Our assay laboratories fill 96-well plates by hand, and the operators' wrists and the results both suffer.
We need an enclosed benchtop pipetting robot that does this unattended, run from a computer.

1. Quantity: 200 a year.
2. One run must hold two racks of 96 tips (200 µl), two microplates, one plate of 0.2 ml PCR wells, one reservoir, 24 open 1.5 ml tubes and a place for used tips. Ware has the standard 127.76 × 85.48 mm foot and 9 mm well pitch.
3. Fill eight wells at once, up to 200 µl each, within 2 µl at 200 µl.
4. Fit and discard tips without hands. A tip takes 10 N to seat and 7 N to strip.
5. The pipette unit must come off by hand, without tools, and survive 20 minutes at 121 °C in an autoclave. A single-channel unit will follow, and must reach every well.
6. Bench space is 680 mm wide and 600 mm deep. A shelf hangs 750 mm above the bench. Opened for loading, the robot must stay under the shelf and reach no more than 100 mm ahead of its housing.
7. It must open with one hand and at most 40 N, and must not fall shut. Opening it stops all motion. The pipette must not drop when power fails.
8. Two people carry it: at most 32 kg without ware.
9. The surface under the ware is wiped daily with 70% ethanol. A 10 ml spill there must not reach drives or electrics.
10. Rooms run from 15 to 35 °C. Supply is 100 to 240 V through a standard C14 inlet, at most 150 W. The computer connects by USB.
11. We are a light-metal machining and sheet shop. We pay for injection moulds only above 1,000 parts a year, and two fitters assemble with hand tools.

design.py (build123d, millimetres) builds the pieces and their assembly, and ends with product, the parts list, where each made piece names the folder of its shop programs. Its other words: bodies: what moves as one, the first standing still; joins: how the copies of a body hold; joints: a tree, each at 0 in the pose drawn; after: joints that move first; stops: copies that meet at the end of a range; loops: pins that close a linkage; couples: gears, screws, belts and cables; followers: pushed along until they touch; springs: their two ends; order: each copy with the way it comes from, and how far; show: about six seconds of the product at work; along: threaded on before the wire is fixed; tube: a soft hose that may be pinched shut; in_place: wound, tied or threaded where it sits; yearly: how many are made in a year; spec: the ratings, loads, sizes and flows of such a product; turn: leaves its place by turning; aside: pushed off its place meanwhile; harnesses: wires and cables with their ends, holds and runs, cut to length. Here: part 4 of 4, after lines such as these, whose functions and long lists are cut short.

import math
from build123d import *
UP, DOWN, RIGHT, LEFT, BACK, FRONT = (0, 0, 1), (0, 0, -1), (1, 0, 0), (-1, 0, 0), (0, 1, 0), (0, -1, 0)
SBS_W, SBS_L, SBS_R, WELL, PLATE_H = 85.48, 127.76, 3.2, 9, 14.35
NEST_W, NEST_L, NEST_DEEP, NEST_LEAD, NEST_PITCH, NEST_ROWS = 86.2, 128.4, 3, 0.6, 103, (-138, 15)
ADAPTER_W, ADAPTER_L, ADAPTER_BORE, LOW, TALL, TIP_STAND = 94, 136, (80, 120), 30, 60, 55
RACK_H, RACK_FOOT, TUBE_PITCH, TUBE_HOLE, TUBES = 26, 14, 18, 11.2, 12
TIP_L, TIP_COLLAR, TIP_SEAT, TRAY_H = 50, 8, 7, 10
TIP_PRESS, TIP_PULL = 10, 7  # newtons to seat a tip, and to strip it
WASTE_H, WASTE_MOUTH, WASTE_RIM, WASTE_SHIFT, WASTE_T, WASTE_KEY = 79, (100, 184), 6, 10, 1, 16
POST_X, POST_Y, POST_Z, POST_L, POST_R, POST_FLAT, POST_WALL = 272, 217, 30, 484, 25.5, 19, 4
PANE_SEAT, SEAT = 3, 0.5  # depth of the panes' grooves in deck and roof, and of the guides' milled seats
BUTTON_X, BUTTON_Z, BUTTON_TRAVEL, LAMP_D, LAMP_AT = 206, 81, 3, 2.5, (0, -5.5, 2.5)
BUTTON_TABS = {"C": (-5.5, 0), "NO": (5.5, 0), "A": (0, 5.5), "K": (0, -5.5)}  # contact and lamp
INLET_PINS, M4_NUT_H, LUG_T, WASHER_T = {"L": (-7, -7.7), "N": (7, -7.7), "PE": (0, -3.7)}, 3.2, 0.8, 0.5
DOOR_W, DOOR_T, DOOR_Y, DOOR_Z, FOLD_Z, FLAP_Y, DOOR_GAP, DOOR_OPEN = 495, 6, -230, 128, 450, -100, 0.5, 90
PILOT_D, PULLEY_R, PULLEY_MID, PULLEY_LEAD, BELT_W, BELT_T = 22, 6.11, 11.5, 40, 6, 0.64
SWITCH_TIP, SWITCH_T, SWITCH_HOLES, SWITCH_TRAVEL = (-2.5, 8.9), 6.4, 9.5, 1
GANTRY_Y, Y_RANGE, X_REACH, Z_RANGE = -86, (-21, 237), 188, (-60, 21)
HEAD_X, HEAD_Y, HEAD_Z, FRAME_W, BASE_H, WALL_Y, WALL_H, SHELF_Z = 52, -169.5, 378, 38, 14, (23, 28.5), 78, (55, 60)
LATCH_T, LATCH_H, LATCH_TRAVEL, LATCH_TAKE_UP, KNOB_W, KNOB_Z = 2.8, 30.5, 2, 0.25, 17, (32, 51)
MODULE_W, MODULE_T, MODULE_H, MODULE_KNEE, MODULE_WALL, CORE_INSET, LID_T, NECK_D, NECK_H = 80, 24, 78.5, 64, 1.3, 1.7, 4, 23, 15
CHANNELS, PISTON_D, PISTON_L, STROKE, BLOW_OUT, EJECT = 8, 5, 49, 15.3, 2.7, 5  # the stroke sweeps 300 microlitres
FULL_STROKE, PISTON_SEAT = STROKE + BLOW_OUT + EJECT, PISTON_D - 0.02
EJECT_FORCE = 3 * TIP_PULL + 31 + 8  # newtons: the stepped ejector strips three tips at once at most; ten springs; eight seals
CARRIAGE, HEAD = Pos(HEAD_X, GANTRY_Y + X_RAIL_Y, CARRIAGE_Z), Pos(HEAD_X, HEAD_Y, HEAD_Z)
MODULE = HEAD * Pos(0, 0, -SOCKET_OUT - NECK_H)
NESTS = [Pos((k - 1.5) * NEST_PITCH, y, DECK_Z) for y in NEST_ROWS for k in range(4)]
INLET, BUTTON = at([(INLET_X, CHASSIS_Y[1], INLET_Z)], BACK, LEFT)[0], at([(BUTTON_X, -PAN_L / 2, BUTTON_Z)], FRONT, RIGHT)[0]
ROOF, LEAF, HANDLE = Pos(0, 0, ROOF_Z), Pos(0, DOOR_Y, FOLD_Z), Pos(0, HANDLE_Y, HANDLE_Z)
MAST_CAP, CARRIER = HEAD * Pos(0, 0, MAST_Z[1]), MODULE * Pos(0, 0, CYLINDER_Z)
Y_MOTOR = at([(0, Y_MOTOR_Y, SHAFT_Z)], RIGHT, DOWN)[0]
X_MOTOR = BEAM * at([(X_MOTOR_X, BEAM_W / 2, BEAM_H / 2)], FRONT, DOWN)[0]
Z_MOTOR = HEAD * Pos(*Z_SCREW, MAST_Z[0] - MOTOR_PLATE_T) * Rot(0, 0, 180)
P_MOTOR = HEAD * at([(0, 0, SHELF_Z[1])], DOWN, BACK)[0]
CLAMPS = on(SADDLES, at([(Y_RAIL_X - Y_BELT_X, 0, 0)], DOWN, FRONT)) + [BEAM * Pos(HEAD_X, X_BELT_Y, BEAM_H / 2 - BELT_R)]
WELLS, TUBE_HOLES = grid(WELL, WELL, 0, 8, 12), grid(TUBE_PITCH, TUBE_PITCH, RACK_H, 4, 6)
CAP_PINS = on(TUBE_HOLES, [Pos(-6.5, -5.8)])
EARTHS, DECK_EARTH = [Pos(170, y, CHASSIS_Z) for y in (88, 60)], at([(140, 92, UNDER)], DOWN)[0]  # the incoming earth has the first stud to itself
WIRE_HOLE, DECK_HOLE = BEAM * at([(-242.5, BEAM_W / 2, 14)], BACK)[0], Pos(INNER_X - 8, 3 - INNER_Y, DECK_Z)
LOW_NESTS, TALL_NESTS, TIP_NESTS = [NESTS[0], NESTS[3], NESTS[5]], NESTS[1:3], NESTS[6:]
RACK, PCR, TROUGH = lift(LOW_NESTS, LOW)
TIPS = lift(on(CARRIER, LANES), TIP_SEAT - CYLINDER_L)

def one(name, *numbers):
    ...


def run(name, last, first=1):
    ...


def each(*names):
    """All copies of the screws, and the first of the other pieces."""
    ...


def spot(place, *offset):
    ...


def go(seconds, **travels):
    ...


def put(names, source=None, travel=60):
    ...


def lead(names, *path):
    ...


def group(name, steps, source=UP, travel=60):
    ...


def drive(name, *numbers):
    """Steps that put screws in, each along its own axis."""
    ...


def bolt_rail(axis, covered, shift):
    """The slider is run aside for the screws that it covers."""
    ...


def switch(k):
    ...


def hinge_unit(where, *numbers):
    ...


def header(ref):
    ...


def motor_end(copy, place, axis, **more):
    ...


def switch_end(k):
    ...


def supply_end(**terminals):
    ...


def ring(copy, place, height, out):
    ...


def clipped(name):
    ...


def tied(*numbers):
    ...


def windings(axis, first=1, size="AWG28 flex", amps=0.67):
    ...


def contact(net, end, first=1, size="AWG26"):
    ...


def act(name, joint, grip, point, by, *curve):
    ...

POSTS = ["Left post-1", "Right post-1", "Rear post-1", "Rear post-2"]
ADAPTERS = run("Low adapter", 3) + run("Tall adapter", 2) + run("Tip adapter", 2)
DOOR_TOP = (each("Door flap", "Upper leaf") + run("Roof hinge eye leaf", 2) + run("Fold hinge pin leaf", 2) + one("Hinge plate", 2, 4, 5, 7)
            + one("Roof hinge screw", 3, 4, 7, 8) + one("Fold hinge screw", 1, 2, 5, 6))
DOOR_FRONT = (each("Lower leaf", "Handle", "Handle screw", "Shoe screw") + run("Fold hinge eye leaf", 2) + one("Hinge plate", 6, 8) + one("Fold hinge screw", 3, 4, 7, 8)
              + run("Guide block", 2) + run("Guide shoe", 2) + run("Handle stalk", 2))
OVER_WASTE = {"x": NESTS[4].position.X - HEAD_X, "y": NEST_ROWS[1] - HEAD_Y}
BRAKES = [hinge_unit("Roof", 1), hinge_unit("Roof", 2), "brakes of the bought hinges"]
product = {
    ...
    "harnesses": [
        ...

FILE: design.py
        {"name": "Supply", "after": "Earth screw-1",  # the button switches the 24 V; its lead lets the pan be laid aside
         "ends": {"supply": supply_end(minus=-1, plus=-2), "board": header("J1"),
                  "button": {"on": "Button body-1", "by": "spade 2.8", "after": "@pan", "at": spot(BUTTON, 0, 0, -37), "out": BACK, "pins": {name: spot(BUTTON, *tab, -37) for name, tab in BUTTON_TABS.items()}}},
         "holds": {**tied(1, 2, 3, 4), "fork": {"at": [-50, 28, 54], "along": BACK}},
         "runs": [["supply", 105, [120, 15, 72], [95, 20, 86], "Tie mount-1", 115, [-20, 30, 79], "fork", 52, "Tie mount-3", 105, [-58, 110, 65], [-56, 135, 86], "board"],
                  {"via": ["fork", 55, "Tie mount-4", 290, [-48, -90, 37], [50, -115, 36], "Tie mount-2", 112, [192, -103, 46], [206, -128, 74], "button"], "cover": "sleeve"}],
         "wires": [["SUPPLY", "supply.plus", "button.C", "0.75 mm2 orange", 3], ["VIN", "button.NO", "board.1", "0.75 mm2 red", 3], ["GND", "supply.minus", "board.2", "0.75 mm2 black", 3],
                   ["VIN", "board.1", "button.A", "0.5 mm2 red", 0.02], ["GND", "supply.minus", "button.K", "0.5 mm2 black", 0.02]]},
        {"name": "Deck earth", "after": "Earth screw-1", "ends": {"deck": ring("Earth screw-1", DECK_EARTH, 0, FRONT), "stud": ring("Earth stud-2", EARTHS[1], M4_NUT_H, FRONT)},
         "runs": [["deck", 135, [143, 42, 100], [163, 22, 60], "stud"]], "wires": [["PE", "stud.1", "deck.1", "0.75 mm2 green-yellow"]]},
        {"name": "Y motor", "after": "Earth screw-1", "ends": {"board": header("J4"), "Y motor": motor_end("Y motor-1", Y_MOTOR, "Y", keyed="label")}, "holds": tied(7),
         "runs": [["board", 115, [-100, 122, 85], [-120, 100, 105], "Tie mount-7", 75, [-50, 80, 102], "Y motor"]], "wires": windings("Y", size="AWG26", amps=1)},
        {"name": "Y switch", "after": "Earth screw-1", "ends": {"board": header("J6"), "switch": switch_end(1)},
         "runs": [["board", 90, [-168, 206, 76], [-198, 210, 86], [-204, 211, 102], "switch"]], "wires": contact("HOME_Y", "switch")},
        {"name": "Door", "after": "Earth screw-1", "ends": {"board": header("J5"), "switch": switch_end(5)}, "holds": tied(8, 9, 10, 11, 12),
         "runs": [["board", 105, [-78, 115, 80], [-98, 85, 100], "Tie mount-8", 142, "Tie mount-9", 125, "Tie mount-10", 122, "Tie mount-11", 112, "Tie mount-12",
                   95, [235, -192, 112], spot(DECK_HOLE, 0, 0, -6), "switch"]],
         "wires": contact("DOOR", "switch")},
        {"name": "Gantry", "after": "Earth screw-1",
         "ends": {"board": header("J3"), "X motor": motor_end("X motor-1", X_MOTOR, "X", fitted_in_place=True), "Z motor": motor_end("Z motor-1", Z_MOTOR, "Z"),
                  "P motor": motor_end("Piston motor-1", P_MOTOR, "P"), **{f"{axis} switch": switch_end(k) for k, axis in enumerate("XZP", 2)}},
         "holds": {**tied(6), **clipped("Trunk clip"), **clipped("Beam clip"), **clipped("Lead clip")},
         "runs": [{"via": ["board", 98, [-144, 120, 84], [-146, 98, 64], "Tie mount-6", 132, [-170, 48, 47], [-225, 40, 42], "Trunk clip-4", 250, [-246, -112, 39], [-246, -144, 71], [-245, -112, 103],
                           "Trunk clip-1", 55, [-245, -82, 110], "Trunk clip-2", 171, "Trunk clip-3"], "cover": "braid"},
                  {"via": ["Trunk clip-3", 95, [-240, -79, 336], [-225, -81, 340], "Beam clip-1", 85.5, "Beam clip-2", 85.5, "Beam clip-3",
                           262, [130, -81, 338], [147, -81, 355], [130, -81, 373], "Beam clip-4", 35, [36, -83, 376], "Beam clip-5"], "cover": "braid"},
                  ["Trunk clip-3", 80, [-243, -72, 341], spot(WIRE_HOLE), [-246, -36, 352], "X motor"], ["Trunk clip-3", 48, [-240, -72, 338], [-228, -68, 339], "X switch"],
                  {"via": ["Beam clip-5", 95, [30, -105, 404], [28, -130, 388], "Lead clip-2", 96, [24, -130, 310], [27, -120, 272], "Z motor"], "cover": "braid"},
                  {"via": ["Beam clip-5", 96, [50, -115, 420], "Lead clip-3"], "cover": "braid"}, ["Lead clip-3", 35, [55, -125, 487], "Z switch"],
                  {"via": ["Beam clip-5", 116, [35, -92, 428], [36, -115, 458], "Lead clip-1"], "cover": "braid"},
                  ["Lead clip-1", 26, "P motor"], ["Lead clip-1", 35, [42, -153, 463], [54, -150, 465], "P switch"]],
         "wires": [wire for k, axis in enumerate("PZX") for wire in windings(axis, 6 * k + 1) + contact(f"HOME_{axis}", f"{axis} switch", 6 * k + 5, "AWG28 flex")]},
    ],
    "spec": {
        "size": [595, 524, 530], "grams": 25000, "volts": 230, "watts": 150, "ip": 20, "range_c": [15, 35],
        "mates": [["Deck-1", "SBS nest"], ["Tall adapter-1", "SBS nest"], ["Tip adapter-1", "SBS nest"], ["Tube rack-1", "tube 1.5 hole"], ["PCR adapter-1", "SBS plate"],
                  ["PCR adapter-1", "wells 96"], ["PCR adapter-1", "tube 0.2 hole"], ["Cylinder-1", "tip cone 200"], ["Cylinder carrier-1", "pitch 9"]],
        "wetted": ["Tip-1", "Tube-1", "Reservoir-1", "PCR plate-1", "Clear plate-1"], "meets": ["water", "ethanol"],
        "work": [{"drive": "z motor", "by": "motor", "out": "head", "travel": Z_RANGE[1] - Z_RANGE[0], "newtons": CHANNELS * TIP_PRESS, "rated": 100},
                 {"drive": "piston motor", "by": "motor", "out": "plunger", "travel": FULL_STROKE + SWITCH_TRAVEL, "newtons": EJECT_FORCE, "rated": 60}],  # rated: the motors' N mm
        "loads": [{"on": "Cylinder carrier-1", "newtons": CHANNELS * TIP_PRESS, "way": UP, "at": spot(CARRIER)}, {"on": "Handle-1", "newtons": 60, "way": UP, "at": spot(HANDLE)}],
        "acts": [
            act("key press", "button", "Button-1", spot(BUTTON, 0, 0, 2.5), ["spring of the bought button"], [0, 2.5], [2, 4.5], [BUTTON_TRAVEL, 5.5]),
            act("door", "door", "Handle-1", spot(HANDLE), BRAKES, [0, 25], [30, 22], [60, 19], [DOOR_OPEN, 14]),
            act("plate in nest", "plate", "Black plate-1", spot(TALL_NESTS[0], 0, 0, TALL + PLATE_H - 3), [["Black plate-1", "Nest pin-25"]], [5, -0.6], [0, -0.6]),
            act("tube from hole", "tube", "Tube-1", spot(RACK * TUBE_HOLES[0], 0, -7.6, 16), [["Tube-1", "Tube rack-1"]], [0, 0.05], [40, 0.01]),
            act("press the module release", "latch", "Latch-1", spot(HEAD, 0, -26, sum(KNOB_Z) / 2), run("Latch spring", 2), [0, 6], [LATCH_TRAVEL, 7]),
            act("pull the module out", "module", "Module shell-1", spot(MODULE, 0, 0, -MODULE_H / 2), [["Spigot-1", "Socket-1"]], [0, -2], [40, -2.3]),
            act("tip on", "tip 1", "Tip-1", spot(TIPS[0], 0, 0, -TIP_COLLAR / 2), [["Tip-1", "Cylinder-1"]], [TIP_SEAT + 1, 0], [0.6, 0], [0, TIP_PRESS]),
            act("close the door", "door", "Handle-1", spot(HANDLE), BRAKES, [DOOR_OPEN, 18], [60, 10], [30, 7], [3, 11], [0, -23]),
            act("lift", "waste box", "Waste box-1", spot(NESTS[4], 0, WASTE_SHIFT - WASTE_MOUTH[1] / 2, WASTE_H - NEST_DEEP), [["Waste box-1", "Deck-1"]], [0, 0.7], [NEST_DEEP - NEST_LEAD, 0.7]),
        ],
    },
    "order": [  # the cable clips, the earth screw and the earth lock nuts are only closed once their wires are laid
        put(["Deck-1"]), put(run("Spill lip", 2), UP), put(run("Corner angle", 8), DOWN), *drive("Angle screw"),
        put(POSTS[:2], FRONT), put(POSTS[2:], BACK), *drive("Post screw"), put(run("Post strip", 8), UP, POST_L),
        put(["Door track-1"], RIGHT, 10), put(["Door track-2"], LEFT, 10), *drive("Track screw"), put(switch(5), LEFT, 10), *drive("Switch screw", 9, 10),
        put(run("Y rail", 2) + run("Y slider", 2), DOWN), *bolt_rail("Y", (2, 3, 15, 16), (0, 100, 0)), put(run("Saddle", 2), DOWN), *drive("Saddle screw"),
        put(run("Upright", 2), UP), *drive("Upright screw"),
        put(run("Clip spacer", 3), LEFT, 15), put(run("Trunk clip", 3), LEFT, 15), *drive("Trunk clip screw"),
        *group("cross shaft", [
            put(["Cross shaft-1"]), put(["Shaft pulley-3"], RIGHT, 200), {"put": ["Motor belt-1"], "in_place": "wound"},
            *group("middle hanger", [put(["Bearing hanger-3"]), put(each("Middle bearing outer ring", "Middle bearing inner ring"), LEFT)], RIGHT, 200),
            put(["Shaft pulley-1"], LEFT), put(["Shaft pulley-2"], RIGHT), *drive("Set screw", 1, 2, 3),
            *[put(names, side) for k, side in ((1, LEFT), (2, RIGHT)) for names in ([f"Bearing outer ring-{k}", f"Bearing inner ring-{k}"], one("Bearing hanger", k))],
            put(switch(1), LEFT), *drive("Switch screw", 1, 2)], DOWN),
        put(run("Idler hanger", 2), DOWN), *drive("Hanger screw"),
        *[put(one(name, k), side, 20) for k, side in ((1, RIGHT), (2, LEFT)) for name in ("Idler", "Idler screw")],
        put(["Motor bracket-1"], DOWN), *drive("Bracket screw"), put(each("Y motor", "Y motor shaft"), LEFT, 30), *drive("Y motor screw"),
        put(["Motor pulley-1"], RIGHT, 30), *drive("Set screw", 4),
        {"put": run("Y belt", 2), "in_place": "threaded"},
        put(["Belt clamp-1"], RIGHT, 30), put(["Belt clamp-2"], LEFT, 30), *drive("Clamp screw", 1, 2, 3, 4),
        *group("beam", [
            put(["Beam-1"]), lead(switch(2), (0, -15, 0), (0, 0, 60)), *drive("Switch screw", 3, 4),
            put(each("X motor", "X motor shaft"), BACK), lead(each("X motor screw"), (0, -30, 0), (10, 0, 60)),
            lead(["Motor pulley-2"], (0, -22, 0), (0, 0, 60)), *drive("Set screw", 5),
            lead(["Idler-3"], (0, -20, 0), (-20, 0, 0), (0, 0, 60)), lead(["Idler screw-3"], (0, -22, 0), (0, 0, 60)), put(["Idler nut-1"], BACK),
            put(each("X rail", "X slider"), UP), *bolt_rail("X", (11, 12), (-100, 0, 0)), *drive("X stop screw"), put(run("Beam clip", 3), UP), *drive("Clip screw", 1, 2, 3)]),
        *drive("Beam screw"), put(["Grommet-1"], BACK, 8),
        {"group": "carriage", "steps": [put(["Carriage-1"]), put(["Beam clip-4"], BACK), put(["Beam clip-5"], LEFT), *drive("Clip screw", 4, 5)]},
        {**lead(["@carriage"], (0, 0, 12), (0, -9, 4), (0, 0, 60)), "turn": {"at": spot(CLAMPS[2], 0, BELT_W / 2), "axis": LEFT, "angle": 22}}, *drive("Carriage screw"),
        {"put": ["X belt-1"], "in_place": "threaded"},
        lead(["Belt clamp-3"], (0, -7, 0), (0, 0, 60)), *drive("Clamp screw", 5, 6),
        put(["Mast-1"], FRONT), *drive("Mast screw"), put(["Brace-1"], RIGHT), *drive("Brace screw"),
        put(each("Z rail", "Z slider"), FRONT), *bolt_rail("Z", (5, 6), (0, 0, -60)), *drive("Z stop screw"), put(switch(3), FRONT), *drive("Switch screw", 5, 6),
        put(["Mast cap-1"], UP, 20), *drive("Mast cap screw"), put(["Lead clip-2"], LEFT), put(["Lead clip-3"], BACK), *drive("Clip screw", 7, 8),
        *group("head frame", [
            put(["Head frame-1"]), put(["Socket-1"] + run("Key pin", 2), DOWN), put(["Lead nut-1"], DOWN), *drive("Nut screw", 1, 2),
            put(switch(4), FRONT), *drive("Switch screw", 7, 8), put(["Lead clip-1"], UP), *drive("Clip screw", 6)], FRONT),
        *drive("Frame screw"),
        {"group": "plunger", "steps": [put(["Plunger-1"]), put(["Piston lead nut-1"], UP), *drive("Nut screw", 3, 4)]}, lead(["@plunger"], (0, 0, -6.2), (0, -60, 0)),
        put(each("Piston motor", "Piston lead screw"), UP), *drive("Piston motor screw"),
        *group("latch", [put(["Latch-1"]), put(run("Latch spring", 2), BACK)], FRONT), put(run("Latch screw", 2), FRONT),
        *group("z drive", [put(each("Z motor", "Z lead screw")), put(["Motor plate-1"], UP, 120), *drive("Z motor screw")], DOWN, 115), *drive("Motor plate screw"),
        put(run("Pillar", 6) + run("Chassis pillar", 5) + run("Tie mount", 12, 7) + ["Clip post-1"], DOWN), put(["Trunk clip-4"], DOWN), *drive("Clip screw", 9),
        *group("chassis", [
            put(["Chassis-1"]), put(run("Board standoff", 4), DOWN), *drive("Earth stud"), put(run("Earth nut", 2), UP), put(run("Earth lock nut", 2), UP),
            put(["Control board-1"], UP), *drive("Board screw"), put(["Power supply-1"], UP), *drive("Supply screw"), put(one("Tie mount", 1, 3, 4, 5, 6), UP), put(["Mains inlet-1"], BACK)], DOWN, 100),
        *drive("Chassis screw"), put(["Earth washer-1"], DOWN, 10), *drive("Earth screw"),
        *group("pan", [put(["Base pan-1"]), put(each("Button body", "Button", "Button lamp"), FRONT), put(["Button nut-1"], BACK), put(["Tie mount-2"], UP)], DOWN, 100),
        *drive("Pan screw"), put(run("Foot nut", 4), DOWN), put(run("Foot stud", 4) + run("Foot pad", 4), DOWN),
        put(["Belt guard-1"], UP, 30), *drive("Guard screw"),
        put(["Head cover-1"], FRONT, 70), *drive("Head cover screw"), put(["Side cover-1"], LEFT), put(["Side cover-2"], RIGHT), *drive("Cover screw"),
        {"group": "module", "steps": [
            put(["Cylinder carrier-1"]), *[put(run("Cylinder", CHANNELS)[k::2], UP) for k in (0, 1)],
            put(run("O-ring", CHANNELS), UP), put(["Seal plate-1"], UP), put(run("Stay", 4), UP), put(run("Thrust ring", CHANNELS), UP),
            put(run("Piston spring", CHANNELS) + run("Ejector spring", 2), UP),
            *[step for k in (1, 2) for step in group(f"rod {k}", [put(one("Ejector rod", k)), put(one("E-clip", k), LEFT, 10)])],
            *group("bar", [put(["Piston bar-1"]), put(run("Piston", CHANNELS), DOWN), *drive("Rod stud"), put(["Push rod-1"], UP)]),
            *group("lid", [put(["Module lid-1"]), put(["Spigot-1"], DOWN)]), *drive("Lid screw"),
            put(["Module shell-1"], DOWN, 100), *drive("Shell screw"), put(["Ejector-1"], DOWN), *drive("Ejector screw")]},
        {**put(["@module"], DOWN), "aside": {"Latch-1": [0, LATCH_TRAVEL, 0]}}, put(run("Tip", CHANNELS), DOWN, 15),
        *[step for k, copy in enumerate(ADAPTERS) for step in group(f"adapter {k + 1}", [put([copy]), put(run("Nest pin", 8 * k + 8, 8 * k + 1), UP)], UP, 10)],
        put(["Waste box-1"], UP, 10), *group("rack", [put(["Tube rack-1"]), put(run("Rack pin", len(CAP_PINS)), UP)], UP, 25),
        put(each("Black plate", "PCR adapter", "Reservoir", "Grey tip tray", "Yellow tip tray"), UP), lead(["Clear plate-1"], (0, 0, 6.4), (0, -200, 0)),
        put(run("Tube", TUBES) + each("Clear tips", "Yellow tips", "PCR plate"), UP),
        put(["Guide shoe-1"], RIGHT), put(["Guide shoe-2"], LEFT),
        *group("door", [
            put(["Lower leaf-1"]), put(run("Guide block", 2), BACK), put(run("Handle stalk", 2), FRONT), put(["Handle-1"], FRONT), *drive("Handle screw"),
            *group("upper leaf", [put(["Door flap-1"]), put(["Upper leaf-1"], DOWN)]),
            put(run("Hinge plate", 8, 5), FRONT), put(hinge_unit("Fold", 1, 2), BACK), *drive("Fold hinge screw"),
            put(one("Hinge plate", 2, 4), DOWN, 15), put(hinge_unit("Roof", 1, 2), UP), *drive("Roof hinge screw", 3, 4, 7, 8)], FRONT, 150),
        *drive("Shoe screw"), put(run("Side pane", 2) + ["Back pane-1"], UP, 400),
        {"group": "roof", "steps": [put(["Roof-1"]), put(one("Hinge plate", 1, 3), DOWN)]},
        {**lead(["@roof"], (0, 0, PANE_SEAT), (0, 30, 0), (0, 0, 60)), "aside": dict.fromkeys(DOOR_TOP + DOOR_FRONT + run("Roof hinge pin leaf", 2), (0, 0, PANE_SEAT))},
        put(run("Post cap", 4), UP), *drive("Cap screw"), *drive("Roof hinge screw", 1, 2, 5, 6),
    ],
    "show": [
        {"move": {"button": BUTTON_TRAVEL}, "seconds": 0.2}, {"light": True, "seconds": 0.2},
        go(0.4, z=Z_RANGE[1], piston=STROKE), go(0.7, x=NESTS[5].position.X - HEAD_X, y=OVER_WASTE["y"]), go(0.4, z=-30), go(0.4, piston=STROKE / 3), go(0.4, z=Z_RANGE[1]),
        go(0.7, x=NESTS[2].position.X - HEAD_X, y=0), go(0.4, z=-14), go(0.4, piston=STROKE + BLOW_OUT), go(0.4, z=Z_RANGE[1]),
        go(0.8, **OVER_WASTE), go(0.4, z=-20, piston=FULL_STROKE), {"move": {"door": DOOR_OPEN}, "seconds": 1.2},
    ],
}
